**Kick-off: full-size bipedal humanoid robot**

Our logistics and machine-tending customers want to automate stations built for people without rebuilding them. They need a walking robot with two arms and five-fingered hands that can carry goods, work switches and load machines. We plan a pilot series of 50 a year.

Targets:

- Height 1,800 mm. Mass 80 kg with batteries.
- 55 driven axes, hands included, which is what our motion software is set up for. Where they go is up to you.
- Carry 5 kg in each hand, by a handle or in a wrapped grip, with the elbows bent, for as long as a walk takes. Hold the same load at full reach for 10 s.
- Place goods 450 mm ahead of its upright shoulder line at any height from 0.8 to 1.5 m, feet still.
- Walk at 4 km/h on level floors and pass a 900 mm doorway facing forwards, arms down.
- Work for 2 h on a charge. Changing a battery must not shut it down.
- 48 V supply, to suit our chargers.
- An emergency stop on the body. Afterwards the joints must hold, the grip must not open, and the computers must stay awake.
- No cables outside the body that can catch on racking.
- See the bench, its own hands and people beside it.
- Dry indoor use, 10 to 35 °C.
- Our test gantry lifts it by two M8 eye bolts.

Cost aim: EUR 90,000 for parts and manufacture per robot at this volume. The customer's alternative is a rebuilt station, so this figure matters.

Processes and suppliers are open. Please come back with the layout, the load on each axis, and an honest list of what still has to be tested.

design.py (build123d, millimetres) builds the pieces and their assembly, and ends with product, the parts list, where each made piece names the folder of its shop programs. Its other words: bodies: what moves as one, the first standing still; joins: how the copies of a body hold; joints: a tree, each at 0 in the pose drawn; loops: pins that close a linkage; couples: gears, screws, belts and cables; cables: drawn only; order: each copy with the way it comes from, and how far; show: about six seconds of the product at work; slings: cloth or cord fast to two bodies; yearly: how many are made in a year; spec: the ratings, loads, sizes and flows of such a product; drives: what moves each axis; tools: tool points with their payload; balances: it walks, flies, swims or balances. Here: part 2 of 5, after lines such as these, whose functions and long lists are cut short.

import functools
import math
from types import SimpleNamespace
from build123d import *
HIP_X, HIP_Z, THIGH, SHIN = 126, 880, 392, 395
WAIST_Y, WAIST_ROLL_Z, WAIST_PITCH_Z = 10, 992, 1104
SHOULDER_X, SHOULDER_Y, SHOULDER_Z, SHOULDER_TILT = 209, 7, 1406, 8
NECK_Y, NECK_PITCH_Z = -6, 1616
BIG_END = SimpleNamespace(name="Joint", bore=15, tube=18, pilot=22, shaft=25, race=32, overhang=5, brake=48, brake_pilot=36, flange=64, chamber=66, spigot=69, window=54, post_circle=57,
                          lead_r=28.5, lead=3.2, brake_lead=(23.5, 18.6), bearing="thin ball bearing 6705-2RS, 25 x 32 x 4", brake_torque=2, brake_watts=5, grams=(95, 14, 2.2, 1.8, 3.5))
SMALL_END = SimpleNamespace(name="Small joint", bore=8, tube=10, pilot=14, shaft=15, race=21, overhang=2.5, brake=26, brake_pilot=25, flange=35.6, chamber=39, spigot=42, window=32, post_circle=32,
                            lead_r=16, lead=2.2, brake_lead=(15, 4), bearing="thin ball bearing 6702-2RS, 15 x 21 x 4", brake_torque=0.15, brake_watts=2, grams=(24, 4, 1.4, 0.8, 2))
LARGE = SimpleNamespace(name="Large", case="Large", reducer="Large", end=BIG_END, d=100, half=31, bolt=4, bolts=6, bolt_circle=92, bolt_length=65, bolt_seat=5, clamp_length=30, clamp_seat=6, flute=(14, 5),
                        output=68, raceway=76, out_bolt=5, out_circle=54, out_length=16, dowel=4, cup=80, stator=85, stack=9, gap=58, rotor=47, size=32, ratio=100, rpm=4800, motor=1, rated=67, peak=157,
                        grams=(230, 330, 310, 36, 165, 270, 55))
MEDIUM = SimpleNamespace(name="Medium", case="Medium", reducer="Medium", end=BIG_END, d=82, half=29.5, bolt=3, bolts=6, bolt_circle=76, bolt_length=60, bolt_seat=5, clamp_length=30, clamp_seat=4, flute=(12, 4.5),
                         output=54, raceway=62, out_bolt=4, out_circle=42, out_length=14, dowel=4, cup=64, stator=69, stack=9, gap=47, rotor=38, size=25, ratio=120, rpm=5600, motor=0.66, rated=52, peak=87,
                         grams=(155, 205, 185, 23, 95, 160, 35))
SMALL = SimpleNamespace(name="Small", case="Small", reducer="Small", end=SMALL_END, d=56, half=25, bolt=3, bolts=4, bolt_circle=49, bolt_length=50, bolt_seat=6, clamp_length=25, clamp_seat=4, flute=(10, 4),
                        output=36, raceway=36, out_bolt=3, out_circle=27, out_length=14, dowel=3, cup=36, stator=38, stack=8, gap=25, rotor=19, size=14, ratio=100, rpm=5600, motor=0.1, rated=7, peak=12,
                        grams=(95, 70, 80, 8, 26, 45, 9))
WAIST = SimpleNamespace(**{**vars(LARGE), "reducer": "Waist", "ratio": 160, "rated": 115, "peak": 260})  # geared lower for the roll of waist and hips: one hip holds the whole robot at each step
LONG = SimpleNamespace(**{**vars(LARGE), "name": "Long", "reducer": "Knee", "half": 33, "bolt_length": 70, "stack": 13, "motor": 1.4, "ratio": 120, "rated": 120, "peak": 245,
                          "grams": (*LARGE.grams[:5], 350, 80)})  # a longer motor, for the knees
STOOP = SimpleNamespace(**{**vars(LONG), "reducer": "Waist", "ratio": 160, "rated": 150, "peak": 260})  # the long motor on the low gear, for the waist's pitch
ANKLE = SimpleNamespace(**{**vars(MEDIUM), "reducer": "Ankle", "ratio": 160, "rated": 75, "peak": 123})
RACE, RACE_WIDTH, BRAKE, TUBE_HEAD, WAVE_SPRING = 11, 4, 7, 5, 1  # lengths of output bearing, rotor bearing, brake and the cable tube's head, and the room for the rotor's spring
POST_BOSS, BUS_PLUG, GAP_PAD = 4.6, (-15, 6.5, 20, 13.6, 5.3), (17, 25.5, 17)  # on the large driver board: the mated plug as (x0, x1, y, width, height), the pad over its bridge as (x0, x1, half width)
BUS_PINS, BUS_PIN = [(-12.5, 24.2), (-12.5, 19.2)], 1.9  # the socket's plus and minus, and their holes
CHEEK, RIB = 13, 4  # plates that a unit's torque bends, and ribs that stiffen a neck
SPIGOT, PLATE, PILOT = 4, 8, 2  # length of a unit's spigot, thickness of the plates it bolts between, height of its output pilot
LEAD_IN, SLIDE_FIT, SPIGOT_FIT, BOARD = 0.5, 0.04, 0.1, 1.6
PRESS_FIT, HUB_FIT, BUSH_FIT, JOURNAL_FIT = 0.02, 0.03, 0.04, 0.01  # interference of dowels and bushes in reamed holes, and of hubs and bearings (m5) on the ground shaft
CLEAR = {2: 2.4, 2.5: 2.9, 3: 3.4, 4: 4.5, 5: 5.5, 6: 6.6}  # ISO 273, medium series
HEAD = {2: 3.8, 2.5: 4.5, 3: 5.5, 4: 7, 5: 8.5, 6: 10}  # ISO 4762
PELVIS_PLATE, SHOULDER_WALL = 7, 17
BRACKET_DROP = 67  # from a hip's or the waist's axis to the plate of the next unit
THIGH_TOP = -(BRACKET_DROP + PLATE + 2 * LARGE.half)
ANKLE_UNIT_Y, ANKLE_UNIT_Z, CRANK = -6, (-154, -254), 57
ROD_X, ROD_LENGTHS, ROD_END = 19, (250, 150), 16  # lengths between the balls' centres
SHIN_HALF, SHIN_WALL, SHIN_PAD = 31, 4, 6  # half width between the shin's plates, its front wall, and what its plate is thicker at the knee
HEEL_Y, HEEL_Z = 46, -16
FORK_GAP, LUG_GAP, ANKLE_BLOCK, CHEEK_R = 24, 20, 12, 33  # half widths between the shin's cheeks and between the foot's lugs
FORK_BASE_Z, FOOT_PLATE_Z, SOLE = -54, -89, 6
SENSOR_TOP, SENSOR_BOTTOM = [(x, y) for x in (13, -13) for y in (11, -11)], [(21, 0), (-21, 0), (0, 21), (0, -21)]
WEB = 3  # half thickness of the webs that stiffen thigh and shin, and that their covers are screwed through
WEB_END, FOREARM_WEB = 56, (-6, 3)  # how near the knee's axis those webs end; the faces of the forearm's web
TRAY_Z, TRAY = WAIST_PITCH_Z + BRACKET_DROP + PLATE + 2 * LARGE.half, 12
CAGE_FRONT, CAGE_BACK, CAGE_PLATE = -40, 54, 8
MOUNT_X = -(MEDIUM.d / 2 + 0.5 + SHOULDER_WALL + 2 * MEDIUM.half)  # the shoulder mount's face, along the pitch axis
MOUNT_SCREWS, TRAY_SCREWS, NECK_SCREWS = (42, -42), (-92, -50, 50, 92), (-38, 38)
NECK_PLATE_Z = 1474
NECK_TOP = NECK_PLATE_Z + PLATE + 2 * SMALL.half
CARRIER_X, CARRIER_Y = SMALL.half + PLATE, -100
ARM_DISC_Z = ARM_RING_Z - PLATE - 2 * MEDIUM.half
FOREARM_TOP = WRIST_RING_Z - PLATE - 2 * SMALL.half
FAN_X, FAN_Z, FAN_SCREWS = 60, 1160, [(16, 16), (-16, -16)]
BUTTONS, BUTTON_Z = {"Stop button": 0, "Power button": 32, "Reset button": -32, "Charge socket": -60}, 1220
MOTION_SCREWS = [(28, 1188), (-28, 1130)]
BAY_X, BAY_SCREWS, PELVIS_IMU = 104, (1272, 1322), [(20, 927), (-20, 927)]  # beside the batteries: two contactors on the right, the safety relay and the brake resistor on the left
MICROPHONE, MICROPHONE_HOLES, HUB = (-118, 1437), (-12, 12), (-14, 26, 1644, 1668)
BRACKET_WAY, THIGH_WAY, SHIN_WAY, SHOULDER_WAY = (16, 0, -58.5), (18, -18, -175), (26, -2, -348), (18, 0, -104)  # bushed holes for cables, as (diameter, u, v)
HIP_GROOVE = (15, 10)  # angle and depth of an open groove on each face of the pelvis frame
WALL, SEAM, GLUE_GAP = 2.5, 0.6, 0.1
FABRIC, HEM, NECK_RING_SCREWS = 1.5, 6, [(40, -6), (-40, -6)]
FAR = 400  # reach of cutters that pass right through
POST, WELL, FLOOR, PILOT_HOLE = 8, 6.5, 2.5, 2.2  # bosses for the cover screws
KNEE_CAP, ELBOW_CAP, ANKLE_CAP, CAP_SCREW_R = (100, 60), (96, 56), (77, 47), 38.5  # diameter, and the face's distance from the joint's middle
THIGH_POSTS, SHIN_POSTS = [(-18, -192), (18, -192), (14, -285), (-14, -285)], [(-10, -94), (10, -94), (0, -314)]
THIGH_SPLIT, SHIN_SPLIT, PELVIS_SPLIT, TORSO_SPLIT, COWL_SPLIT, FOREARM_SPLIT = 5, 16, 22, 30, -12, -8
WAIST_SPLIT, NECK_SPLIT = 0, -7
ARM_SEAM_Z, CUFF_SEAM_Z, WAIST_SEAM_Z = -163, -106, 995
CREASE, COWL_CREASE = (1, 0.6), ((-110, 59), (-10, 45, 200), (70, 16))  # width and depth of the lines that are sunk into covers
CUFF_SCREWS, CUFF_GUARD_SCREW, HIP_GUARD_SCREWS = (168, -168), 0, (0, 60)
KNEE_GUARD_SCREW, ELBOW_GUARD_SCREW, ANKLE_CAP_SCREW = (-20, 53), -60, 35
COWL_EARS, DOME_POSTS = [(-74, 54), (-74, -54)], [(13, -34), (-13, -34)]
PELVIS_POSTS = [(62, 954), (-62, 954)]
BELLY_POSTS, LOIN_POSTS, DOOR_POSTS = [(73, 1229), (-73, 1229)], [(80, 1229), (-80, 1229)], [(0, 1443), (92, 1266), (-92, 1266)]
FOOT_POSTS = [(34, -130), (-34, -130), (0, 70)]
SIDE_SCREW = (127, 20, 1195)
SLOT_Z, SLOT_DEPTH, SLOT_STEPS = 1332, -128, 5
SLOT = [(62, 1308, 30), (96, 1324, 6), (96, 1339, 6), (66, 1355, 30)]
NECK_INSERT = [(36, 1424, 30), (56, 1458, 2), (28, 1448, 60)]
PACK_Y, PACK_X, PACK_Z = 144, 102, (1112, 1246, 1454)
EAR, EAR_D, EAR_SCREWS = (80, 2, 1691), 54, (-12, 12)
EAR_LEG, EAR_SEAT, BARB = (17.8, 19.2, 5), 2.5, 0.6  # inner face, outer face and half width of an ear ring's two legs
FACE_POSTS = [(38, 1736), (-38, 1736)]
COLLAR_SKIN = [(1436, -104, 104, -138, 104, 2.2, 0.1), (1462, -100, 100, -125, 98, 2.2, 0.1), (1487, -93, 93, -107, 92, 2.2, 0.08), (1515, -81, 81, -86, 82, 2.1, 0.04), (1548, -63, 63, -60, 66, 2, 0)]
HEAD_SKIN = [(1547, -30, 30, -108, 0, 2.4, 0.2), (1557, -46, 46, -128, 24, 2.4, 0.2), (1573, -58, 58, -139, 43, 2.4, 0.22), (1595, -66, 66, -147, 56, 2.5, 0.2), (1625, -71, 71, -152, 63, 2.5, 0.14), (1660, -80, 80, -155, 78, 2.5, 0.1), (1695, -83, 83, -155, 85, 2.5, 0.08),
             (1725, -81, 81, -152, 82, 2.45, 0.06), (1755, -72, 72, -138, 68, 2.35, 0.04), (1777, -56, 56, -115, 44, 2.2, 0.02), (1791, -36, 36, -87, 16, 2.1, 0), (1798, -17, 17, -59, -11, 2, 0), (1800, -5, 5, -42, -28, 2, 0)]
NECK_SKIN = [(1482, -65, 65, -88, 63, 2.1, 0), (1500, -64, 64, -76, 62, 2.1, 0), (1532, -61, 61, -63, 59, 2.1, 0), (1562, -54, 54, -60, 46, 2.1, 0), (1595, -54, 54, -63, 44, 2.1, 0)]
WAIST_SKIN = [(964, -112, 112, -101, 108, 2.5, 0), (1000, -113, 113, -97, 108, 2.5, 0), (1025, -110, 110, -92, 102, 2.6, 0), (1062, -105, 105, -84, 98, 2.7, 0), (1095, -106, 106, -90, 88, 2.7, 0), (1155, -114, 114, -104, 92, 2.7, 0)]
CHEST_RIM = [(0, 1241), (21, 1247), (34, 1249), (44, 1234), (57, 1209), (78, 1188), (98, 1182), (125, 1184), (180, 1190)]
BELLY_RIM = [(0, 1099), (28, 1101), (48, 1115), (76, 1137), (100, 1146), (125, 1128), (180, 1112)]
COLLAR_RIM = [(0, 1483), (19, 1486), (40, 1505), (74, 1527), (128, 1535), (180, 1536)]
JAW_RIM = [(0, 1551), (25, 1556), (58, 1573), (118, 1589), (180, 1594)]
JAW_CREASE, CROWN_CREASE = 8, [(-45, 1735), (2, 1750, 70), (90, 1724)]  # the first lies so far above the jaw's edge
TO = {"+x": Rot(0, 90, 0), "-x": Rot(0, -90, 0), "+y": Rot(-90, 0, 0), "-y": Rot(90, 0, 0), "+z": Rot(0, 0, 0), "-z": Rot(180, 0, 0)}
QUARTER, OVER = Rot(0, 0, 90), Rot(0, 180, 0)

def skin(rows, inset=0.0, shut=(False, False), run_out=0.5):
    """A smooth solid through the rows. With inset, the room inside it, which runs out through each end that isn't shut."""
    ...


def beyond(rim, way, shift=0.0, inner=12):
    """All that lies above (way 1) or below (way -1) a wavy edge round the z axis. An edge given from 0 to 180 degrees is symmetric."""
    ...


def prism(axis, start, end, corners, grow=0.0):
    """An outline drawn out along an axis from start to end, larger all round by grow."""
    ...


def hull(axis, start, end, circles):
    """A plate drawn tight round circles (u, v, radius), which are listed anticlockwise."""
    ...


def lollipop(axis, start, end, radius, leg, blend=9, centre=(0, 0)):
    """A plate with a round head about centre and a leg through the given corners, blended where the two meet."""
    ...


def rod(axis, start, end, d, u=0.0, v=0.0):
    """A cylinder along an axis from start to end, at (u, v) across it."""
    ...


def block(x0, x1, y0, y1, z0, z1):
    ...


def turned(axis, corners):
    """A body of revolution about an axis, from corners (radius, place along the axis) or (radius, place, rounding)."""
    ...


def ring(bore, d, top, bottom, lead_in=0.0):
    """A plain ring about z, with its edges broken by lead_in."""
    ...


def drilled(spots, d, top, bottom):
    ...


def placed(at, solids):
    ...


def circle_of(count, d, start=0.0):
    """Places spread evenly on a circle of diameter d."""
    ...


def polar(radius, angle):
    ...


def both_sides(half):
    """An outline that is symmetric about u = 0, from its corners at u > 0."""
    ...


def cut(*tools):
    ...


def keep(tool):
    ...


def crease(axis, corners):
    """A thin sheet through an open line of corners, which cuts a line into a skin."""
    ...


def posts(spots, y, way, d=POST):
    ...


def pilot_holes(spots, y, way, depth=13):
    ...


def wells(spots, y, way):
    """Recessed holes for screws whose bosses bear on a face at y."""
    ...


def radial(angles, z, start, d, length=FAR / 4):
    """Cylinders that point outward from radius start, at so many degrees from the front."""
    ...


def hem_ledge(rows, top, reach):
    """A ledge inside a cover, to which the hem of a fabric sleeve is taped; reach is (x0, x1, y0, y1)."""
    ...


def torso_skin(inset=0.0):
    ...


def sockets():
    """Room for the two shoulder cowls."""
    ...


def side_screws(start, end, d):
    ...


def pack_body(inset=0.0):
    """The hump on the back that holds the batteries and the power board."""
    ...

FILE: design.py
def belly_block(inset=0.0):
    side = [(-60, 1099 - inset), (-124 + inset, 1099 - inset), (-134 + inset, 1118), (-135 + inset, 1145), (-120 + inset, 1165), (-60, 1165)]
    return prism("x", -90, 90, side) & prism("z", 1000, 1200, both_sides([(58 - inset / 2, -140), (84 - inset, -90), (84 - inset, -60)]))


def belly_recess(grow=0.0):
    scoop = prism("x", -80, 80, [(-170, 1140 - grow), (-130, 1152 - grow), (-116 + grow, 1214), (-116 + grow, 1235 + grow), (-170, 1235 + grow)])
    return scoop & prism("y", -FAR, 0, both_sides([(36 + grow, 1140 - grow), (60 + grow, 1192, 20), (62 + grow, 1235 + grow, 6)]))


def make_belly():
    face, (x, y, z) = CAGE_FRONT - CAGE_PLATE, SIDE_SCREW
    tabs = [prism("y", y - 5, y + 5, [(s * (x - 10), 1168), (s * FAR, 1160), (s * FAR, 1178), (s * x, 1178), (s * x, z + 5), (s * (x - 10), z + 5)]) for s in (1, -1)]
    with BuildPart() as part:
        add([torso_skin() & block(-FAR, FAR, -FAR, TORSO_SPLIT - SEAM / 2, 1000, 1270), belly_block()])
        add(torso_skin(-2) & prism("x", -FAR, FAR, [(-150, 1120), (-90, 1128, 80), (-40, 1150, 80), (TORSO_SPLIT - 3, 1154), (TORSO_SPLIT - 3, 1174), (-45, 1179, 60), (-100, 1156, 60), (-150, 1150)]))  # belt
        cut(belly_recess())
        cut(torso_skin(WALL).fuse(belly_block(WALL)).cut(belly_recess(WALL), *posts(BELLY_POSTS, face, -1, POST + 2), *tabs, hem_ledge(WAIST_SKIN, WAIST_SKIN[-1][0], (-FAR, FAR, -FAR, -10))))
        cut(beyond(CHEST_RIM, 1, -SEAM / 2).cut(block(-x, x, y - 6, y + 6, 1100, 1300), block(-85, 85, -100, face, 1100, 1300)))
        cut(beyond(BELLY_RIM, -1, 0.5))
        cut(*wells(BELLY_POSTS, face, -1), *side_screws(x - 11, x, PILOT_HOLE), prism("y", -125, -110, both_sides([(46, 1217, 6), (46, 1231, 6)])))
        cut(*(casing(a - 6, a + 6, -FAR, -100, h - 4.5, h + 4.5, 2).cut(torso_skin(1.2)) for a, h in BELLY_POSTS))
    return part.part


def make_loin_cover():
    face = CAGE_BACK + CAGE_PLATE
    hump = block(-FAR, FAR, 0, FAR, 1000, PACK_Z[1] - SEAM)
    with BuildPart() as part:
        add(torso_skin() & block(-FAR, FAR, TORSO_SPLIT + SEAM / 2, FAR, 1000, 1270))
        cut(beyond(CHEST_RIM, 1, -SEAM / 2))
        cut(beyond(BELLY_RIM, -1, 0.5))
        add(pack_body() & hump)
        add([rod("y", face, PACK_Y - 8, POST + 2, x, z) for x, z in LOIN_POSTS])
        cut(torso_skin(WALL).cut(*(block(s * (PACK_X - WALL), s * PACK_X, 70, FAR, 1000, 1150) for s in (1, -1))).fuse(pack_body(WALL)).cut(*posts(LOIN_POSTS, face, 1, POST + 2), hem_ledge(WAIST_SKIN, WAIST_SKIN[-1][0], (-FAR, FAR, 0, 100))))
        cut(*wells(LOIN_POSTS, face, 1), *(rod("y", 130, FAR, 16.4, x, BUTTON_Z) for x in BUTTONS.values()))
        cut(*(block(s * FAN_X + x - 2, s * FAN_X + x + 2, 130, FAR, FAN_Z - h, FAN_Z + h) for s in (1, -1) for x, h in ((-14, 10), (-7, 16), (0, 18), (7, 16), (14, 10))))  # air outlets
        cut(*(rod("y", 130, FAR, CLEAR[3], x, z) for x, z in MOTION_SCREWS + [(s * FAN_X + x, FAN_Z + z) for s in (1, -1) for x, z in FAN_SCREWS]))
    return part.part


def make_battery_door():
    face = CAGE_BACK + CAGE_PLATE
    with BuildPart() as part:
        add(pack_body() & block(-FAR, FAR, 0, FAR, PACK_Z[1], 2000))
        add([rod("y", face, PACK_Y - 8, POST + 2, x, z) for x, z in DOOR_POSTS])
        cut(pack_body(WALL).cut(*posts(DOOR_POSTS, face, 1, POST + 2)), *wells(DOOR_POSTS, face, 1))
        cut(*sockets())
    return part.part


def make_slot_bezel():
    """A stepped funnel in front of the chest camera."""
    with BuildPart() as part:
        add(prism("y", -FAR / 2, SLOT_DEPTH + 2, both_sides(SLOT), -GLUE_GAP))
        keep(torso_skin(0.5))
        for k in range(SLOT_STEPS + 1):
            x, z = 92 - 8 * k, 21 - 3 * k
            depth = FAR if k == SLOT_STEPS else SLOT_DEPTH - 4 * (SLOT_STEPS - 1 - k)
            cut(prism("y", -FAR, depth, both_sides([(x - 1.4 * z, SLOT_Z - z), (x, SLOT_Z - z / 4), (x, SLOT_Z + z / 4), (x - 1.3 * z, SLOT_Z + z)])))
    return part.part


def make_neck_insert():
    """It carries the microphone, behind two pinholes."""
    y, z = MICROPHONE
    with BuildPart() as part:
        add(prism("y", -FAR / 2, -85, both_sides(NECK_INSERT), -GLUE_GAP))
        keep(torso_skin(0.8))
        cut(torso_skin(4).cut(block(-18, 18, -FAR, y, z - 4, z + 4)))
        cut(*(rod("y", -FAR, y, 1.5, x, z) for x in MICROPHONE_HOLES))
    return part.part


def collar(front):
    """Each half comes off with the cover that it is bonded to."""
    way = -1 if front else 1
    with BuildPart() as part:
        add(skin(COLLAR_SKIN))
        cut(skin(COLLAR_SKIN, 6))
        cut(beyond(COLLAR_RIM, 1))
        cut(torso_skin(-0.15))
        cut(prism("y", -FAR, FAR, both_sides([(120, 1400), (120, 1470), (56, 1458), (28, 1448, 60)])))
        keep(block(-FAR, FAR, TORSO_SPLIT + way * SEAM / 2, way * FAR, 0, 2000))
    return part.part


def make_collar_front():
    return collar(True)


def make_collar_back():
    return collar(False)


def make_neck_ring():
    """Shuts the torso round the neck's yaw unit, and carries the hem of the neck's sleeve."""
    low = NECK_PLATE_Z + PLATE
    with BuildPart() as part:
        add(skin(NECK_SKIN, FABRIC + GLUE_GAP))
        keep(block(-FAR, FAR, -FAR, FAR, low, low + HEM))
        cut(rod("z", low, 2000, SMALL.d + 3, 0, NECK_Y), prism("z", low + WALL, 2000, both_sides([(54, -72, 50), (54, 52, 50)])), *drilled(NECK_RING_SCREWS, CLEAR[3], low, 2000))
    return part.part


def sleeve(rows, split, front, seams=()):
    way = -1 if front else 1
    with BuildPart() as part:
        add(skin(rows))
        cut(skin(rows, FABRIC))
        keep(block(-FAR, FAR, split, way * FAR, 0, 2000))
        for z in seams:
            cut(block(-FAR, FAR, -FAR, FAR, z, z + CREASE[0]).cut(skin(rows, 0.4)))
    return part.part


def make_waist_sleeve_front():
    return sleeve(WAIST_SKIN, WAIST_SPLIT, True, [WAIST_SEAM_Z])


def make_waist_sleeve_back():
    return sleeve(WAIST_SKIN, WAIST_SPLIT, False, [WAIST_SEAM_Z])


def make_neck_sleeve_front():
    return sleeve(NECK_SKIN, NECK_SPLIT, True)


def make_neck_sleeve_back():
    return sleeve(NECK_SKIN, NECK_SPLIT, False)


# ---------------------------------------------------------------- Covers of the head

@functools.cache
def head_skin(inset=0.0):
    return skin(HEAD_SKIN, inset, (False, True))


def face_region(grow):
    return prism("x", -FAR, FAR, [(-200, 1564), (-108, 1574, 60), (-43, 1618, 50), (-43, 1820), (-200, 1820)], grow)


def visor_region(grow=0.0):
    return prism("x", -FAR, FAR, [(-200, 1655), (-106, 1655, 12), (-106, 1715, 12), (-200, 1715)], grow)


def face_panel_region(grow=0.0):
    return prism("x", -FAR, FAR, [(-200, 1586), (-112, 1588, 22), (-112, 1652, 3), (-200, 1652)], grow)


def temple_region(grow=0.0):
    return prism("x", 40, FAR, [(-83, 1660, 2), (-49, 1660, 2), (-49, 1700, 2), (-72, 1699, 5)], grow)


def make_face_shell():
    with BuildPart() as part:
        add(head_skin())
        keep(face_region(-SEAM / 2))
        cut(head_skin(WALL).cut(*posts(FACE_POSTS, CARRIER_Y, -1)))
        cut(visor_region(), face_panel_region(), temple_region(), temple_region().mirror(Plane.YZ), *pilot_holes(FACE_POSTS, CARRIER_Y, -1))
    return part.part


def pane(region):
    with BuildPart() as part:
        add(region)
        keep(head_skin(0.4))
        cut(head_skin(WALL))
    return part.part


def make_visor():
    return pane(visor_region(-GLUE_GAP))


def make_face_panel():
    return pane(face_panel_region(-GLUE_GAP))


@functools.cache
def make_left_temple_window():
    return pane(temple_region(-GLUE_GAP))


@functools.cache
def make_left_head_shell():
    x, y, z = EAR
    with BuildPart() as part:
        add(head_skin())
        keep(block(SEAM / 2, FAR, -FAR, FAR, 1500, 1900))
        cut(head_skin(WALL).cut(rod("x", x - 2 - EAR_SEAT, FAR, EAR_D + 4, y, z), *(rod("x", CARRIER_X, FAR, POST + 2, y + dy, z) for dy in EAR_SCREWS), hem_ledge(NECK_SKIN, NECK_SKIN[-1][0], (30, FAR, -55, 30))))
        cut(face_region(SEAM / 2))
        cut(beyond(JAW_RIM, -1))
        cut(beyond(JAW_RIM, 1, JAW_CREASE).cut(beyond(JAW_RIM, 1, JAW_CREASE + CREASE[0])).cut(head_skin(CREASE[1])), crease("x", CROWN_CREASE).cut(head_skin(CREASE[1])))
        cut(rod("z", 1500, 1600, 30))
        cut(rod("x", x - 2, FAR, EAR_D + 2 * GLUE_GAP, y, z))
        inner, outer, half = EAR_LEG
        cut(*(block(x - 2 - EAR_SEAT, FAR, y - half - 0.3, y + half + 0.3, z + s * (inner - 1.2), z + s * (outer + 0.05)) for s in (1, -1)))
        cut(*(block(x - 10, x - 2 - EAR_SEAT, y - half - 1, y + half + 1, z + s * (inner - 2), z + s * (outer + 2)) for s in (1, -1)))
        for dy in EAR_SCREWS:
            cut(rod("x", 0, FAR, CLEAR[3], y + dy, z), rod("x", CARRIER_X + FLOOR, FAR, WELL, y + dy, z))
    return part.part


def make_ear_ring():
    """It clips over the screws of a head shell. The barbs' backs slope, so that a fingernail pulls it off."""
    r, (inner, outer, half) = EAR_D / 2, EAR_LEG
    leg = [(7, inner), (7, outer), (0.1 - EAR_SEAT, outer), (-EAR_SEAT - BARB, outer + BARB), (-EAR_SEAT - 1, outer + BARB), (-EAR_SEAT - 3, outer - 0.3), (-EAR_SEAT - 3, inner)]
    with BuildPart() as part:
        add(turned("x", [(0, 0), (r, 0), (r, 7, 1.5), (r - 4, 8.5, 1), (r - 5, 6), (r - 6, 6), (r - 7, 8, 1), (0, 9)]))
        for s in (1, -1):
            cut(block(0, 6, -half - 0.8, half + 0.8, s * (inner - 1.2), s * (outer + 0.6)))
            add(prism("y", -half, half, [(x, s * z) for x, z in leg]))
    return part.part

# ---------------------------------------------------------------- Joint units; z = 0 is the output face and the motor lies below it

def levels(u):
    """Heights along a unit's axis."""
    foot = -2 * u.half
    board = foot + 3  # the driver board's front face
    bulkhead = board + 4.5  # its front face, on which the brake stands inside the winding
    middle = bulkhead + BRAKE + 0.5 + u.stack / 2
    web = middle + u.stack / 2 + u.end.overhang + 2.5  # the front of the shield's web, and of the bearing in it
    return SimpleNamespace(race=-RACE, shield=web + 3.5, housing=web + 1.5, mouth=web + 0.5, web=web, middle=middle, bulkhead=bulkhead, floor=bulkhead - 2,
                           motor_ring=board + 2.1, board=board, output_ring=foot - 0.6, foot=foot, end=foot - SPIGOT)


def bolt_spots(u):
    return circle_of(u.bolts, u.bolt_circle)


def clamp_spots(u):
    return circle_of(2, u.bolt_circle, 180 / u.bolts)


def output_spots(u):
    return circle_of(u.bolts, u.out_circle, 45 if u.bolts == 4 else 0)


def dowel_spot(u):
    return 0, u.out_circle / 2


def post_spots(e):
    return circle_of(3, e.post_circle, 60)


def register(u):
    """The diameter on which housing and shield are centred."""
    return u.cup + 5


def board_room(e):
    """The pocket in front of the driver board, between the three lugs that the board lies on."""
    with BuildSketch() as sketch:
        Circle(e.chamber / 2)
        with PolarLocations(e.post_circle / 2 + 5, 3, 60):
            SlotCenterToCenter(10, POST_BOSS, mode=Mode.SUBTRACT)
        fillet([v for v in sketch.vertices() if abs(math.hypot(v.X, v.Y) - e.chamber / 2) < 1e-3 and abs(v.Y) > 1e-3], 1.6)
    return sketch.sketch.face()


def housing(u):
    """Its wall stands whole under the bolts; flutes between them cool it."""
    e, z, c, r, (flute, depth) = u.end, levels(u), LEAD_IN, u.d / 2, u.flute
    mouth, seat, spigot, shoulder = (register(u) + SLIDE_FIT) / 2, (u.stator + SLIDE_FIT) / 2, (e.spigot - SPIGOT_FIT) / 2, z.middle - u.stack / 2 - e.overhang
    step = [(seat, z.web - 2.5), (mouth, z.web - 2.5)] * (mouth > seat)
    with BuildPart() as part:
        add(turned("z", [(mouth + c, z.housing), (r - c, z.housing), (r, z.housing - c), (r, z.foot + c), (r - c, z.foot), (spigot, z.foot), (spigot, z.end + c), (spigot - c, z.end),
                         (e.chamber / 2, z.end), (e.chamber / 2, z.board), ((e.brake_pilot + SLIDE_FIT) / 2, z.board), ((e.brake_pilot + SLIDE_FIT) / 2, z.bulkhead),
                         (seat - 1, z.bulkhead), (seat - 1, shoulder), (seat, shoulder), *step, (mouth, z.housing - c)]))
        cut(Solid.extrude(Pos(0, 0, z.board) * board_room(e), Vector(0, 0, z.floor - z.board)))
        cut(*drilled(circle_of(2 * u.bolts, u.d + flute - 2 * depth, 90 / u.bolts), flute, z.housing - 8, z.foot))
        cut(*drilled(bolt_spots(u), CLEAR[u.bolt], 0, z.foot), *drilled(clamp_spots(u), 3, 0, z.housing - 11))
        cut(*drilled(post_spots(e), CLEAR[2], z.bulkhead, z.board), rod("z", z.bulkhead, z.board, e.lead + 1, e.lead_r), rod("z", z.bulkhead, z.board, 1.8, *e.brake_lead))
    return part.part


def shield(u):
    """A dish that carries the rear rotor bearing and centres the reducer on the housing. The chamfer in its rim is the O-ring's gland."""
    e, z, c, r, lip = u.end, levels(u), 0.3, u.d / 2, u.end.overhang / 5
    spigot, recess, seat, back = register(u) / 2, (seal_d(u) + SLIDE_FIT) / 2, (e.race + 0.02) / 2, z.web - RACE_WIDTH
    with BuildPart() as part:
        add(turned("z", [(recess + 1.4, z.shield), (r, z.shield), (r, z.housing), (spigot, z.housing), (spigot, z.web - 2 + c), (spigot - c, z.web - 2), (e.race / 2 + 1.5, z.web - 2), (e.race / 2 + 1.5, back - lip),
                         (e.race / 2 - 1, back - lip), (e.race / 2 - 1, back), (seat, back), (seat, z.web - c), (seat + c, z.web), (recess, z.web), (recess, z.shield - 1.4)]))
        cut(*drilled(bolt_spots(u), CLEAR[u.bolt], 0, z.foot), *drilled(clamp_spots(u), CLEAR[3], 0, z.foot))
    return part.part


def shaft_rounds(u):
    """The rotor shaft's ground faces as (diameter, from, to): the brake's hub, the seat of rear bearing and wave generator, and the journal on which the front bearing floats."""
    e, z = u.end, levels(u)
    return [(e.shaft - 1, z.motor_ring, z.bulkhead + BRAKE), (e.shaft + JOURNAL_FIT, z.web - RACE_WIDTH, z.mouth + 6), (e.shaft - JOURNAL_FIT, z.mouth + 6, z.race + RACE_WIDTH)]


def rotor_shaft(u):
    e, z, c, half = u.end, levels(u), 0.3, u.stack / 2
    (hub, end, stop), (tight, back, step), (sliding, _, top) = [(d / 2, low, high) for d, low, high in shaft_rounds(u)]
    bore, collar, seat = (e.tube + 1) / 2, e.shaft / 2 + 1, (u.rotor - SLIDE_FIT) / 2
    with BuildPart() as part:
        add(turned("z", [(bore, top), (sliding - c, top), (sliding, top - c), (sliding, step), (tight, step), (tight, back), (collar, back), (collar, z.middle + half), (seat - c, z.middle + half),
                         (seat, z.middle + half - c), (seat, z.middle - half), (collar, z.middle - half), (collar, stop), (hub, stop), (hub, end + c), (hub - c, end), (bore, end)]))
    return part.part


def cable_tube(u):
    """Runs back from the output through the rotor: it guards the cables and is the next link's pilot. Its rear end carries the output encoder's ring on a shoulder."""
    e, c, z = u.end, LEAD_IN, levels(u)
    bore, r, head, tail, shoulder = e.bore / 2, e.tube / 2, (e.pilot - SLIDE_FIT) / 2, (e.tube - 1) / 2, z.output_ring + 3
    with BuildPart() as part:
        add(turned("z", [(bore + c, PILOT), (head - c, PILOT), (head, PILOT - c), (head, c - TUBE_HEAD), (head - c, -TUBE_HEAD), (r, -TUBE_HEAD), (r, shoulder), (tail, shoulder),
                         (tail, z.end + 0.4), (tail - 0.2, z.end + 0.2), (bore, z.end + 0.2), (bore, PILOT - c)]))
    return part.part


def end_cover(e):
    """z = 0 is the unit's rear face. It presses the driver board onto the housing's lugs, and its hub, which runs clear of the cable tube, keeps the cables off the encoder's ring."""
    r, board, (x0, x1, y, width, _) = e.chamber / 2 - 0.1, SPIGOT + 3 - BOARD, BUS_PLUG
    mouths = [both_sides([(4, s * (e.tube / 2 + 2), 1), (4, s * e.window / 2, 1)]) for s in (1, -1)]
    if e is BIG_END:
        mouths = [[(x0 - 0.4, y - width / 2 - 0.4, 1), (x1 + 7, y - width / 2 - 0.4), (x1 + 11, 8, 1), (24, 13, 1), (x1 + 4, y + width / 2 + 0.4, 1), (x0 - 0.4, y + width / 2 + 0.4, 1)], both_sides([(9, -11.5, 1), (9, -27, 1)])]
    with BuildPart() as part:
        add([ring(e.tube + 1.4, 2 * r, 1.2, 0), ring(e.tube + 1.4, e.tube + 3.8, 3, 0)])
        cut(*(prism("z", 0, 3, mouth) for mouth in mouths))
        add(drilled(post_spots(e), 6.4, 0, board))
        cut(*drilled(post_spots(e), CLEAR[2], 0, board), *drilled(post_spots(e), 4.2, 0, board - 2))
    return part.part


def plug_r(e):
    return e.window / 2 - 3.5


def driver_board(e):
    with BuildPart() as part:
        add(ring(e.tube + 3 + (e is BIG_END), e.chamber - 1, BOARD, 0))
        cut(*drilled(post_spots(e), 2.2, BOARD, 0), *drilled(BUS_PINS * (e is BIG_END), BUS_PIN, BOARD, 0))
    return part.part


def stator(u):
    e = u.end
    bore, wide, a, b = u.gap / 2, u.gap / 2 + 1, u.stack / 2, u.stack / 2 + e.overhang
    with BuildPart() as part:
        add(turned("z", [(bore, a), (wide, a), (wide, b, 1), (u.stator / 2 - 1.5, b, 1), (u.stator / 2 - 1.5, a), (u.stator / 2, a), (u.stator / 2, -b, 0.4), (wide, -b, 1), (wide, -a), (bore, -a)]))
    return part.part


def rotor(u):
    with BuildPart() as part:
        add(ring(u.rotor, u.gap - 1, u.stack / 2, -u.stack / 2, 0.3))
    return part.part


def raceway(u, radius):
    """The vee in which the output bearing's crossed rollers run."""
    z = -RACE / 2 - 0.5
    return [(radius, z + 2.5), (radius + 2.5, z), (radius, z - 2.5)]

def bearing_outer(u):
    z, r = levels(u), u.raceway / 2 + 0.05
    with BuildPart() as part:
        add(turned("z", [(u.d / 2, z.race), (u.d / 2, -1.5), (u.d / 2 - 0.5, -1), (r, -1), *raceway(u, r), (r, z.race)]))
        cut(*drilled(bolt_spots(u), CLEAR[u.bolt], 0, z.race), *drilled(bolt_spots(u), HEAD[u.bolt] + 0.2, 0, -u.bolt_seat))
        cut(*drilled(clamp_spots(u), CLEAR[3], 0, z.race), *drilled(clamp_spots(u), HEAD[3] + 0.2, 0, -u.clamp_seat))
    return part.part


def bearing_inner(u):
    """The output ring. The cable tube is seated in its face, and the front rotor bearing with its spring in its back."""
    e, z, r, floor = u.end, levels(u), u.raceway / 2, RACE_WIDTH + WAVE_SPRING - RACE
    step = [(u.output / 2, -1), (r, -1)] * (u.raceway > u.output)
    with BuildPart() as part:
        add(turned("z", [(e.pilot / 2, 0), (u.output / 2, 0), *step, *raceway(u, r), (r, z.race), (e.race / 2, z.race), (e.race / 2, floor), (e.tube / 2 + 0.5, floor), (e.tube / 2 + 0.5, -TUBE_HEAD), (e.pilot / 2, -TUBE_HEAD)]))
        cut(*drilled(output_spots(u), u.out_bolt, 0, z.race + 1), *drilled([dowel_spot(u)], u.dowel - PRESS_FIT, 0, -5))
    return part.part


def seal_d(u):
    return u.cup + 3


def circular_spline(u):
    """Its flange is turned down to the unit's diameter."""
    z, r, spigot = levels(u), u.cup / 2, seal_d(u) / 2
    with BuildPart() as part:
        add(turned("z", [(u.d / 2, z.race), (u.d / 2, z.shield), (spigot, z.shield), (spigot, z.mouth + 0.3), (spigot - 0.3, z.mouth), (r + 0.2, z.mouth), (r + 0.2, z.mouth + 7), (r + 1.2, z.mouth + 7), (r + 1.2, z.race)]))
        cut(*drilled(bolt_spots(u), CLEAR[u.bolt], 0, z.shield), *drilled(clamp_spots(u), CLEAR[3], 0, z.shield))
    return part.part


def flexspline(u):
    z, r, bore = levels(u), u.cup / 2, u.end.race / 2 + 0.2
    with BuildPart() as part:
        add(turned("z", [(bore, z.race), (bore + 0.2 * r, z.race), (bore + 0.2 * r, z.race - 0.6), (r, z.race - 0.6), (r, z.mouth), (r - 0.5, z.mouth), (r - 0.5, z.race - 1), (bore, z.race - 1)]))
    return part.part


def puller_spots(u):
    return circle_of(2, u.end.shaft + 0.4 * (u.cup - u.end.shaft))


def wave_generator(u):
    """Its hub lies between the inner rings of the two rotor bearings. Two tapped holes draw it off the shaft."""
    z, r, hub, tight = levels(u), u.cup / 2 - 0.6, u.end.shaft / 2 + 1, (u.end.shaft + JOURNAL_FIT - HUB_FIT) / 2
    with BuildPart() as part:
        add(turned("z", [(tight, z.web + 0.3), (tight + 0.3, z.web), (hub, z.web), (hub, z.mouth), (r, z.mouth), (r, z.mouth + 5.5), (r - 0.5, z.mouth + 6), (hub, z.mouth + 6), (hub, z.race),
                         (tight + 0.1, z.race), (tight + 0.1, z.mouth + 6), (tight, z.mouth + 6)]))
        cut(*drilled(puller_spots(u), 3, z.mouth + 6, z.mouth))
    return part.part


def o_ring(u):
    with BuildPart() as part:
        Torus(seal_d(u) / 2 + 0.5, 0.5)
    return part.part


def ball_ring(e, inner):
    split, middle = (e.shaft + 0.32 * (e.race - e.shaft)) / 2 + 0.1 * (not inner), RACE_WIDTH / 2
    track = [(split, 0), (split, middle - 1), (split + 1, middle), (split, middle + 1), (split, RACE_WIDTH)]
    with BuildPart() as part:
        add(turned("z", track + ([(e.shaft / 2, RACE_WIDTH), (e.shaft / 2, 0)] if inner else [(e.race / 2, RACE_WIDTH, 0.2), (e.race / 2, 0, 0.2)])))
    return part.part


def wave_spring(e):
    """Three waves, which stand 0.15 higher on each side than their room and press the front bearing's outer ring."""
    thick, rise = 0.2, (WAVE_SPRING + 0.1) / 2
    edges = [Edge.make_spline([(*polar(r, a), (WAVE_SPRING - thick) / 2 + rise * math.cos(math.radians(3 * a))) for a in range(0, 360, 15)], periodic=True, parameters=list(range(25))) for r in (e.race / 2 - 1.6, e.race / 2 - 0.2)]
    with BuildPart() as part:
        add(Solid.extrude(Face.make_surface_from_curves(*edges), Vector(0, 0, thick)))
    return part.part


def brake_magnet(e):
    """z = 0 is the face of its flange, which is tapped for the screws that hold the driver board."""
    r, pilot = e.brake / 2, e.brake_pilot / 2
    with BuildPart() as part:
        add(turned("z", [(pilot - 1.2, -1), (pilot - 0.3, -1), (pilot, -0.7), (pilot, 0), (e.flange / 2, 0), (e.flange / 2, 2), (r, 2), (r, BRAKE), (e.shaft / 2 + 1.5, BRAKE), (e.shaft / 2 + 1.5, 3.7), (r - 1.5, 3.7), (r - 1.5, 1.8), (pilot - 1.2, 1.8)]))
        cut(*drilled(post_spots(e), 2, 0, 2), rod("z", 0, 2, e.lead + 1, e.lead_r), block(e.lead_r, FAR, -(e.lead + 1) / 2, (e.lead + 1) / 2, 0, 2))
    return part.part


def brake_disc(e):
    """Its hub reaches through the bulkhead, where an anvil backs it while the shaft is pressed in."""
    bore, hub = (e.shaft - 1 - HUB_FIT) / 2, e.shaft / 2 + 1
    with BuildPart() as part:
        add(turned("z", [(bore, -1.4), (hub, -1.4), (hub, 2), (e.brake / 2 - 2, 2), (e.brake / 2 - 2, 3.5), (hub, 3.5), (hub, BRAKE), (bore, BRAKE)]))
    return part.part


def encoder_ring(bore, d, length):
    with BuildPart() as part:
        add(ring(bore + SLIDE_FIT, d, length, 0))
    return part.part


def unit_seat(u, through=PLATE):
    """Cutters for a plate that carries a unit: spigot recess, cable window and tapped holes. z = 0 is the middle of the unit."""
    e, face = u.end, -u.half
    recess = turned("z", [(0, face), (e.spigot / 2 + LEAD_IN, face), (e.spigot / 2, face - LEAD_IN), (e.spigot / 2, face - SPIGOT - 0.3), (0, face - SPIGOT - 0.3)])
    return [recess, rod("z", face, face - through, e.window), *drilled(bolt_spots(u), u.bolt, face, face - through)]


def output_seat(u, through=PLATE):
    """Cutters for a plate on a unit's output: pilot bore, screw holes and dowel hole."""
    top = u.half + through
    r = u.end.pilot / 2
    return [turned("z", [(0, u.half), (r + LEAD_IN, u.half), (r, u.half + LEAD_IN), (r, top), (0, top)]), *drilled(output_spots(u), CLEAR[u.out_bolt], u.half, top), *drilled([dowel_spot(u)], u.dowel + PRESS_FIT, u.half, top)]


def make_large_housing():
    return housing(LARGE)


def make_large_shield():
    return shield(LARGE)


def make_large_rotor_shaft():
    return rotor_shaft(LARGE)


def make_large_cable_tube():
    return cable_tube(LARGE)


def make_large_stator():
    return stator(LARGE)


def make_large_rotor():
    return rotor(LARGE)


def make_large_bearing_outer_ring():
    return bearing_outer(LARGE)


def make_large_bearing_inner_ring():
    return bearing_inner(LARGE)


def make_large_circular_spline():
    return circular_spline(LARGE)


def make_large_flexspline():
    return flexspline(LARGE)


def make_large_wave_generator():
    return wave_generator(LARGE)


def make_large_o_ring():
    return o_ring(LARGE)


def make_waist_bearing_outer_ring():
    return bearing_outer(WAIST)


def make_waist_bearing_inner_ring():
    return bearing_inner(WAIST)


def make_waist_circular_spline():
    return circular_spline(WAIST)


def make_waist_flexspline():
    return flexspline(WAIST)


def make_waist_wave_generator():
    return wave_generator(WAIST)


def make_long_housing():
    return housing(LONG)


def make_long_rotor_shaft():
    return rotor_shaft(LONG)


def make_long_cable_tube():
    return cable_tube(LONG)


def make_long_stator():
    return stator(LONG)


def make_long_rotor():
    return rotor(LONG)


def make_knee_bearing_outer_ring():
    return bearing_outer(LONG)


def make_knee_bearing_inner_ring():
    return bearing_inner(LONG)


def make_knee_circular_spline():
    return circular_spline(LONG)


def make_knee_flexspline():
    return flexspline(LONG)


def make_knee_wave_generator():
    return wave_generator(LONG)


def make_medium_housing():
    return housing(MEDIUM)


def make_medium_shield():
    return shield(MEDIUM)


def make_medium_rotor_shaft():
    return rotor_shaft(MEDIUM)


def make_medium_cable_tube():
    return cable_tube(MEDIUM)


def make_medium_stator():
    return stator(MEDIUM)


def make_medium_rotor():
    return rotor(MEDIUM)


def make_medium_bearing_outer_ring():
    return bearing_outer(MEDIUM)


def make_medium_bearing_inner_ring():
    return bearing_inner(MEDIUM)


def make_medium_circular_spline():
    return circular_spline(MEDIUM)


def make_medium_flexspline():
    return flexspline(MEDIUM)


def make_medium_wave_generator():
    return wave_generator(MEDIUM)


def make_medium_o_ring():
    return o_ring(MEDIUM)


def make_ankle_bearing_outer_ring():
    return bearing_outer(ANKLE)


def make_ankle_bearing_inner_ring():
    return bearing_inner(ANKLE)


def make_ankle_circular_spline():
    return circular_spline(ANKLE)


def make_ankle_flexspline():
    return flexspline(ANKLE)


def make_ankle_wave_generator():
    return wave_generator(ANKLE)


def make_small_housing():
    return housing(SMALL)


def make_small_shield():
    return shield(SMALL)


def make_small_rotor_shaft():
    return rotor_shaft(SMALL)


def make_small_cable_tube():
    return cable_tube(SMALL)


def make_small_stator():
    return stator(SMALL)


def make_small_rotor():
    return rotor(SMALL)


def make_small_bearing_outer_ring():
    return bearing_outer(SMALL)


def make_small_bearing_inner_ring():
    return bearing_inner(SMALL)


def make_small_circular_spline():
    return circular_spline(SMALL)


def make_small_flexspline():
    return flexspline(SMALL)


def make_small_wave_generator():
    return wave_generator(SMALL)


def make_small_o_ring():
    return o_ring(SMALL)


def make_joint_cover():
    return end_cover(BIG_END)


def make_joint_driver_board():
    return driver_board(BIG_END)


def make_joint_rotor_bearing_inner():
    return ball_ring(BIG_END, True)


def make_joint_rotor_bearing_outer():
    return ball_ring(BIG_END, False)


def make_joint_wave_spring():
    return wave_spring(BIG_END)


def make_bus_plug():
    """A side-entry socket with its plug in it, on the back of a large driver board, which is z = 0."""
    x0, x1, y, width, height = BUS_PLUG
    with BuildPart() as part:
        add(prism("x", x0, x1, [(y - width / 2, 0), (y - width / 2, -height, 2), (y + width / 2, -height, 2), (y + width / 2, 0)]))
    return part.part


def make_gap_pad():
    """It lies between the bridge's transistors and the bulkhead, which is z = 0."""
    x0, x1, half = GAP_PAD
    with BuildPart() as part:
        add(block(x0, x1, -half, half, 0, -1.6))
    return part.part


def make_joint_brake_magnet():
    return brake_magnet(BIG_END)


def make_joint_brake_disc():
    return brake_disc(BIG_END)


def make_joint_motor_encoder_ring():
    return encoder_ring(BIG_END.shaft - 1, BIG_END.shaft + 6, 1)


def make_joint_output_encoder_ring():
    return encoder_ring(BIG_END.tube - 1, BIG_END.tube + 3, 3)


def make_small_joint_cover():
    return end_cover(SMALL_END)


def make_small_joint_driver_board():
    return driver_board(SMALL_END)


def make_small_joint_rotor_bearing_inner():
    return ball_ring(SMALL_END, True)


def make_small_joint_rotor_bearing_outer():
    return ball_ring(SMALL_END, False)


def make_small_joint_wave_spring():
    return wave_spring(SMALL_END)


def make_small_joint_brake_magnet():
    return brake_magnet(SMALL_END)


def make_small_joint_brake_disc():
    return brake_disc(SMALL_END)


def make_small_joint_motor_encoder_ring():
    return encoder_ring(SMALL_END.shaft - 1, SMALL_END.shaft + 6, 1)


def make_small_joint_output_encoder_ring():
    return encoder_ring(SMALL_END.tube - 1, SMALL_END.tube + 2, 3)


# ---------------------------------------------------------------- Frames, milled from solid

# The middle of each unit, as it lies in the frame that carries it (_ON) and in the frame that it drives (_BY)
HIP_PITCH_ON = {1: Pos(PELVIS_PLATE + LARGE.half, 0, HIP_Z) * TO["+x"], -1: Pos(-PELVIS_PLATE - LARGE.half, 0, HIP_Z) * TO["-x"] * Rot(0, 0, 30)}
HIP_PITCH_BY = Pos(PELVIS_PLATE + LARGE.half - HIP_X, 0, 0) * TO["+x"]
ROLL_ON, ROLL_BY = TO["+y"] * QUARTER, TO["+y"]
TWIST = Pos(0, 0, THIGH_TOP + LARGE.half) * TO["-z"] * QUARTER
KNEE, ELBOW_ON = TO["-x"] * QUARTER, TO["-x"]
ANKLE_UNITS = [Pos(s * (MEDIUM.half - SHIN_HALF), ANKLE_UNIT_Y, z) * TO[way] for s, way, z in zip((1, -1), ("+x", "-x"), ANKLE_UNIT_Z)]
WAIST_ROLL, WAIST_PITCH = TO["-y"], Pos(STOOP.half - LARGE.half, 0, WAIST_PITCH_Z - WAIST_ROLL_Z) * TO["-x"]
WAIST_YAW_BY = Pos(0, WAIST_Y, TRAY_Z - LARGE.half) * QUARTER
SHOULDER_PITCH = Pos(MOUNT_X + MEDIUM.half, 0, 0) * TO["+x"]
ARM_TWIST = Pos(0, 0, ARM_DISC_Z + MEDIUM.half) * TO["-z"]
WRIST_TWIST_BY = Pos(0, 0, FOREARM_TOP + SMALL.half) * TO["-z"]
WRIST_TWIST_ON = WRIST_TWIST_BY * Rot(0, 0, 45)
NECK_YAW = Pos(0, NECK_Y, NECK_TOP - SMALL.half)
NECK_PITCH = Pos(0, NECK_Y, NECK_PITCH_Z) * TO["-x"]
SHOULDER = Pos(SHOULDER_X, SHOULDER_Y, SHOULDER_Z) * Rot(0, -SHOULDER_TILT, 0)


def tapped_radially(angles, z, radius, depth=7.5):
    return radial(angles, z, radius - depth, 2.5, depth + 1)


def fork_blends(axis, start, end, corners, radius=3.5):
    """Fillets along an axis, in corners given as (u, v, way along u, way along v)."""
    return [prism(axis, start, end, [(u, v), (u + a * radius, v), (u + a * radius, v + b * radius), (u, v + b * radius)]).cut(rod(axis, start, end, 2 * radius, u + a * radius, v + b * radius)) for u, v, a, b in corners]


def make_pelvis_frame():
    face, p, top = WAIST_Y + LARGE.half, PELVIS_PLATE, WAIST_ROLL_Z - LARGE.d / 2 - 2
    with BuildPart() as part:
        add(hull("x", -p, p, [(0, HIP_Z, 53), (face + PLATE, 912, 0), (face + PLATE, top, 0), (-20, top, 0)]))
        add(hull("y", face, face + PLATE, [(0, WAIST_ROLL_Z, 51), (*PELVIS_POSTS[1], 8), (-30, 922, 6), (30, 922, 6), (*PELVIS_POSTS[0], 8)]))
        add(prism("x", -30, 30, [(face, top), (14, top), (14, 930), (face, 916)]))  # haunch under the waist's unit
        cut(*placed(HIP_PITCH_ON[1], unit_seat(LARGE, 2 * p)), *placed(HIP_PITCH_ON[-1], unit_seat(LARGE, 2 * p)))
        cut(rod("x", -p, p, BIG_END.spigot, 0, HIP_Z))  # one bore centres both hips
        cut(*placed(Pos(0, WAIST_Y, WAIST_ROLL_Z) * WAIST_ROLL, unit_seat(LARGE)))
        cut(*(Pos(0, 0, HIP_Z) * Rot(s * HIP_GROOVE[0], 0, 0) * block(s * p, s * (p - HIP_GROOVE[1]), 20, 70, -5.5, 5.5) for s in (1, -1)))  # each leg's cable is laid in with its plug, before the unit covers it
        cut(*(rod("y", face, face + PLATE, CLEAR[3], x, z) for x, z in PELVIS_POSTS), *(rod("y", face, face + PLATE, 3, x, z) for x, z in PELVIS_IMU))
    return part.part


def sunk_heads(u, grip, top):
    """Counterbores for the screws on a unit's output."""
    return drilled(output_spots(u), HEAD[u.out_bolt] + 0.5, u.half + grip, u.half + top)


def make_waist_cross():
    """Turns with the waist's roll unit and carries its pitch unit."""
    h, foot, top, shelf = LARGE.half, 2 * STOOP.half - LARGE.half, WAIST_PITCH_Z - WAIST_ROLL_Z, LARGE.d / 2 + 1
    with BuildPart() as part:
        add(hull("y", -h - CHEEK, -h, [(0, 0, 36), (foot + PLATE, 42, 0), (foot + PLATE, shelf, 0), (-24, shelf, 0)]))
        add(block(-24, foot + PLATE, -h - CHEEK, 28, 42, top - shelf).cut(rod("y", -h, FAR, 2 * shelf)))
        add(hull("x", foot, foot + PLATE, [(0, top, 50), (-h - CHEEK, top - 30, 0), (-h - CHEEK, 42, 0), (28, 42, 0)]))
        cut(*placed(WAIST_ROLL, output_seat(WAIST, CHEEK) + sunk_heads(WAIST, PLATE, CHEEK)), *placed(WAIST_PITCH, unit_seat(STOOP)))
    return part.part


def make_large_bracket():
    """Turns with a hip's roll unit or the waist's pitch unit, and carries the twist unit."""
    h, r, low = LARGE.half, LARGE.d / 2, -BRACKET_DROP - PLATE
    with BuildPart() as part:
        add(hull("y", h, h + CHEEK, [(0, 0, 35), (-35, low, 0), (35, low, 0)]))
        add(hull("z", -BRACKET_DROP, low, [(0, 0, r), (35, h + CHEEK, 0), (10, r, 0), (-10, r, 0), (-35, h + CHEEK, 0)]))
        cut(*placed(ROLL_BY, output_seat(LARGE, CHEEK) + sunk_heads(LARGE, PLATE, CHEEK)), *placed(TWIST, unit_seat(LARGE)))
        cut(rod("y", h, h + PLATE, *BRACKET_WAY), prism("y", h + PLATE, FAR, both_sides([(10, BRACKET_WAY[2] - 10, 9.9), (10, 0)])))  # cable way
    return part.part


def yoke(u, seat, under_head, ears=()):
    """Turns with a pitch unit and carries the roll unit, which lies in its hollow arm."""
    h, r, back, high = u.half, u.d / 2, seat.position.X + u.half, u.output / 2 + 1
    with BuildPart() as part:
        if ears:
            x, z = ears[0]
            half = [(r, r, r), (-50, r, 8), (x + 3, z + 8), (x - 7, z + 8, 6), (x - 7, z - 12, 6), (back, high + 4, 7)]
            add(prism("y", -h - PLATE, -h, half + [(c[0], -c[1], *c[2:]) for c in reversed(half)]) & hull("y", -FAR, FAR, [(0, 0, r), (x, z, 7), (x, -z, 7)]))
            cut(*(rod("y", -FAR, FAR, CLEAR[3], x, z) for x, z in ears))
        else:
            add(hull("y", -h - PLATE, -h, [(0, 0, r), (back, high, 0), (back, -high, 0)]))
        add(block(back, 10 - r, -h, high, -high, high).cut(rod("y", -h, FAR, u.d + 1)))
        cut(*placed(ROLL_ON, unit_seat(u)))
        cut(*placed(seat, output_seat(u, -back) + sunk_heads(u, under_head, -back)))
        cut(block(back, 6 - r + 2 * (u is LARGE), -FAR, 0, -4.5, 4.5), block(back, 0, -h, 0, -4.5, 4.5))  # cable way
    return part.part


def make_hip_yoke():
    with BuildPart() as part:
        add(yoke(LARGE, HIP_PITCH_BY, 3))
        cut(block(7 - LARGE.d / 2, 0, LARGE.half - 1, FAR, -FAR, FAR))  # room for the bracket when the leg swings in
        cut(*(Rot(0, a, 0) * rod("x", LARGE.d / 2 - 8, FAR, 2.5, -LARGE.half - PLATE / 2) for a in (0, HIP_GUARD_SCREWS[1], -HIP_GUARD_SCREWS[1])))
    return part.part


def make_shoulder_yoke():
    return yoke(MEDIUM, SHOULDER_PITCH, 4, COWL_EARS)


def make_thigh_frame():
    h, top, wide = LONG.half, THIGH_TOP - PLATE, 34
    with BuildPart() as part:
        add(prism("z", THIGH_TOP, top, [(-wide, -wide, 30), (h + PLATE, -wide), (h + PLATE, wide), (-wide, wide, 30)]))
        add(lollipop("x", h, h + PLATE, 50, [(-wide, top), (-wide, -THIGH), (-4, -THIGH), (wide, 150 - THIGH, 60), (wide, top)], centre=(0, -THIGH)))
        add(prism("y", -WEB, WEB, [(h, top), (-29, top), (-29, top - 12, 20), (-23, -296, 12), (12, WEB_END - THIGH, 10), (h, WEB_END - THIGH)]))
        add(fork_blends("y", -wide, wide, [(h, top, -1, -1)], 4.2) + fork_blends("y", -WEB, WEB, [(-29, top, -1, -1)], 4.2))
        add(prism("x", h + PLATE, h + PLATE + RIB, [(-31, -285, 6), (-5, -285, 6), (-5, 30 - THIGH, 6), (-31, 30 - THIGH, 6)]))
        cut(*placed(TWIST, output_seat(LARGE)), *placed(Pos(0, 0, -THIGH) * KNEE, unit_seat(LONG, PLATE + RIB)))
        cut(prism("y", -WEB, WEB, both_sides([(16, top, 4.2), (16, top - 32, 8)])), *(rod("y", -WEB, WEB, 26, 3, z) for z in (-222, -256)))
        cut(*(rod("y", -WEB, WEB, CLEAR[3], x, z) for x, z in THIGH_POSTS))
        d, y, z = THIGH_WAY
        cut(*(rod("x", h, FAR, d, s * y, z - 35 * k) for s, count in ((1, 3), (-1, 2)) for k in range(count)))
        cut(rod("x", h, FAR, 2.5, 0, -THIGH - CAP_SCREW_R), rod("x", h, FAR, CLEAR[3], KNEE_GUARD_SCREW[0], KNEE_GUARD_SCREW[1] - THIGH))
    return part.part


def make_shin_frame():
    """Its two plates carry the ankle's units, which face opposite ways; its fork carries the ankle cross. A front wall and three shelves tie the plates together."""
    h, knee, y, (upper, lower), r = SHIN_HALF, LONG.half, ANKLE_UNIT_Y, ANKLE_UNIT_Z, MEDIUM.d / 2
    bay, shelf, crotch, fork, outer = r + 1, (upper + lower) / 2, lower - r - 2, (-30, 22), -knee - PLATE
    front, roof, sill = y - bay - SHIN_WALL, upper + bay + SHIN_WALL, crotch - PLATE
    with BuildPart() as part:
        add(prism("x", -h, h, [(front, roof, 6), (front, lower - 22, 44), (fork[0] - 8, sill), (fork[1] + 4, sill), (fork[1] + 4, crotch), (18, crotch), (18, roof), (WEB, roof, 8.5), (WEB, -WEB_END), (-WEB, -WEB_END), (-WEB, roof, 8.5)]))
        cut(prism("x", -h, h, [(y - bay, upper + bay, 12), (y - bay, shelf + WEB, 12), (FAR, shelf + WEB), (FAR, upper + bay)]))
        cut(prism("x", -h, h, [(y - bay, shelf - WEB, 12), (y - bay, crotch, 40), (FAR, crotch), (FAR, shelf - WEB)]))
        cut(prism("y", -WEB, WEB, [(-14, -WEB_END), (h, -WEB_END), (h, -90), (12, -90, 12)]))
        add(lollipop("x", outer, -knee, 50, [(-34, 0), (front, roof, 60), (front + 3.5, shelf - WEB), (18, shelf - WEB), (y + r, upper - 24, 20), (y + r, -120, 60), (0, 0)]))
        add(prism("x", -knee, -h, [(front + SHIN_WALL, -WEB_END - 44), (front, roof - 6), (front, shelf - WEB), (18, shelf - WEB), (y + r, upper - 24, 20), (y + r, -120, 60), (12, -WEB_END), (-18, -WEB_END), (-36, -WEB_END - 9)]))
        add(lollipop("x", outer - SHIN_PAD, outer, 33, [(-30, 0), (-38, -104, 6), (15, -104, 6), (15, 0)]))
        add(prism("x", h, h + PLATE, [(y - r, shelf + WEB), (y - r, lower - 20, 40), (fork[0] - 8, sill), (fork[1] + 4, sill), (y + r, lower - 16, 40), (y + r, lower + 24, 20), (18, shelf + WEB)]))
        add(block(-FORK_GAP - PLATE, -h, fork[0] - 8, fork[1] + 4, crotch, sill))
        for x in (-FORK_GAP - PLATE, FORK_GAP):
            add(lollipop("x", x, x + PLATE, CHEEK_R, [(fork[0], sill), (fork[0], -SHIN), (fork[1], -SHIN), (fork[1], sill)], centre=(0, -SHIN)))
        add(block(-FORK_GAP, FORK_GAP, -WEB, WEB, sill, SHIN_POSTS[-1][1] - 8))
        add(fork_blends("y", *fork, [(s * FORK_GAP, sill, -s, -1) for s in (1, -1)], 5.5) + fork_blends("y", -WEB, WEB, [(s * FORK_GAP, SHIN_POSTS[-1][1] - 8, -s, -1) for s in (1, -1)], 5.5))
        cut(*placed(KNEE, output_seat(LONG, PLATE + SHIN_PAD) + sunk_heads(LONG, PLATE, PLATE + SHIN_PAD)), *(solid for at in ANKLE_UNITS for solid in placed(at, unit_seat(MEDIUM, PLATE + knee - h))))
        cut(prism("x", -FAR, outer, both_sides([(6.5, -FAR), (6.5, 0)])))  # cable way
        cut(rod("x", -FAR, FAR, 12, 0, -SHIN), rod("x", -FAR, FAR, *SHIN_WAY), rod("x", -FAR, -knee, 2.5, 0, CAP_SCREW_R))
        cut(*(rod("y", -WEB, WEB, CLEAR[3], x, z) for x, z in SHIN_POSTS), *(Pos(0, 0, -SHIN) * Rot(ANKLE_CAP_SCREW, 0, 0) * rod("y", CHEEK_R - 8, 50, 2.5, s * (FORK_GAP + PLATE / 2)) for s in (1, -1)))
    return part.part


def make_ankle_crank():
    """Drawn on the upper unit's output, with x = 0 the middle of that unit."""
    h = MEDIUM.half
    with BuildPart() as part:
        add(hull("x", h, h + PLATE, [(0, 0, 28), (CRANK, 0, 8)]))
        cut(*placed(TO["+x"], output_seat(MEDIUM)), rod("x", h, FAR, 6, CRANK))
    return part.part


def push_rod(length):
    half = length / 2 - ROD_END
    with BuildPart() as part:
        add(turned("z", [(0, half), (4.5, half), (5, half - 0.5), (5, 0.5 - half), (4.5, -half), (0, -half)]))
        cut(rod("z", half, half - 16, 6), rod("z", -half, 16 - half, 6))
    return part.part


def make_long_rod():
    return push_rod(ROD_LENGTHS[0])


def make_short_rod():
    return push_rod(ROD_LENGTHS[1])


def make_ankle_cross():
    x, y = FORK_GAP - 1, LUG_GAP - 1
    with BuildPart() as part:
        add(prism("z", -ANKLE_BLOCK, ANKLE_BLOCK, [(x, y, 8), (-x, y, 8), (-x, -y, 8), (x, -y, 8)]))
        cut(*(rod(axis, s * half, s * (half - 17.2), 8) for axis, half in (("x", x), ("y", y)) for s in (1, -1)), rod("z", 5.3, ANKLE_BLOCK, 2.5, 0, -14))
    return part.part


def make_ankle_fork():
    """Two lugs for the roll pivots, a nose, and the tail that the rods push on."""
    base, outer, tail = FORK_BASE_Z, LUG_GAP + PLATE, ROD_X - 9
    with BuildPart() as part:
        add(block(-22, 22, -outer, outer, base, base - PLATE))
        add([hull("y", y, y + PLATE, [(0, 0, tail), (-tail, base, 0), (tail, base, 0)]) for y in (-outer, LUG_GAP)])
        add(prism("x", -tail, tail, [(outer, -9), (HEEL_Y + 8, -9, 7), (HEEL_Y + 8, -24, 7), (outer, base - PLATE)]))
        add(prism("x", -tail, tail, [(-outer, -17), (-outer, base - PLATE), (-68, base - PLATE, 2), (-52, -17, 5)]))
        cut(rod("y", -outer, outer, 12), rod("x", -tail, tail, 6, HEEL_Y, HEEL_Z), *drilled(SENSOR_TOP, CLEAR[5], base, base - PLATE))
    return part.part


def foot_outline():
    return both_sides([(38, -210, 34), (61, -135, 220), (57, 10, 220), (33, 82, 30)])


def make_foot_plate():
    top, low = FOOT_PLATE_Z + PLATE, FOOT_PLATE_Z
    with BuildPart() as part:
        add(prism("z", low, top, foot_outline(), -6))
        cut(*(prism("z", low + 3, top, [(s * 4, y0, 7), (s * x, y0, 7), (s * x, y1, 7), (s * 4, y1, 7)]) for s in (1, -1) for x, y0, y1 in ((44, -122, -92), (31, -185, -140), (28, 36, 60))))
        cut(*drilled(SENSOR_BOTTOM, CLEAR[5], low, top), *drilled(SENSOR_BOTTOM, HEAD[5] + 0.5, low, low + 5))
        cut(*drilled(FOOT_POSTS, CLEAR[3], low, top), *drilled(FOOT_POSTS, 6, low, low + 4))
    return part.part


def make_sole():
    with BuildPart() as part:
        add(prism("z", FOOT_PLATE_Z - SOLE, FOOT_PLATE_Z, foot_outline()))
        cut(*drilled(SENSOR_BOTTOM + FOOT_POSTS, 10, FOOT_PLATE_Z - SOLE, FOOT_PLATE_Z))  # the foot's screws come out through it
    return part.part


def make_waist_tray():
    top = TRAY_Z + TRAY
    with BuildPart() as part:
        add(block(-100, 100, CAGE_FRONT, CAGE_BACK, TRAY_Z, top))
        cut(*placed(WAIST_YAW_BY, output_seat(LARGE, TRAY) + sunk_heads(LARGE, TRAY - 5, TRAY)))
        cut(*(prism("z", TRAY_Z, top, [(s * 42, -20, 7), (s * 90, -20, 7), (s * 90, 34, 7), (s * 42, 34, 7)]) for s in (1, -1)))
        cut(*(rod("y", y, y + way * 13, 5, x, TRAY_Z + TRAY / 2) for x in TRAY_SCREWS for y, way in ((CAGE_FRONT, 1), (CAGE_BACK, -1))))
    return part.part


def make_shoulder_mount():
    half = (CAGE_BACK - CAGE_FRONT) / 2
    with BuildPart() as part:
        add(block(MOUNT_X - PLATE, MOUNT_X, -half, half, -48, 48))
        cut(*placed(SHOULDER_PITCH, unit_seat(MEDIUM)))
        cut(*(rod("y", s * half, s * (half - 12), 4, MOUNT_X - PLATE / 2, z) for z in MOUNT_SCREWS for s in (1, -1)))
    return part.part


def make_neck_plate():
    with BuildPart() as part:
        add(block(-46, 46, CAGE_FRONT, CAGE_BACK, NECK_PLATE_Z, NECK_PLATE_Z + PLATE))
        cut(*placed(NECK_YAW, unit_seat(SMALL)), *drilled(NECK_RING_SCREWS, 3, NECK_PLATE_Z, NECK_PLATE_Z + PLATE))
        cut(*(rod("y", y, y + way * 12, 4, x, NECK_PLATE_Z + PLATE / 2) for x in NECK_SCREWS for y, way in ((CAGE_FRONT, 1), (CAGE_BACK, -1))))
    return part.part
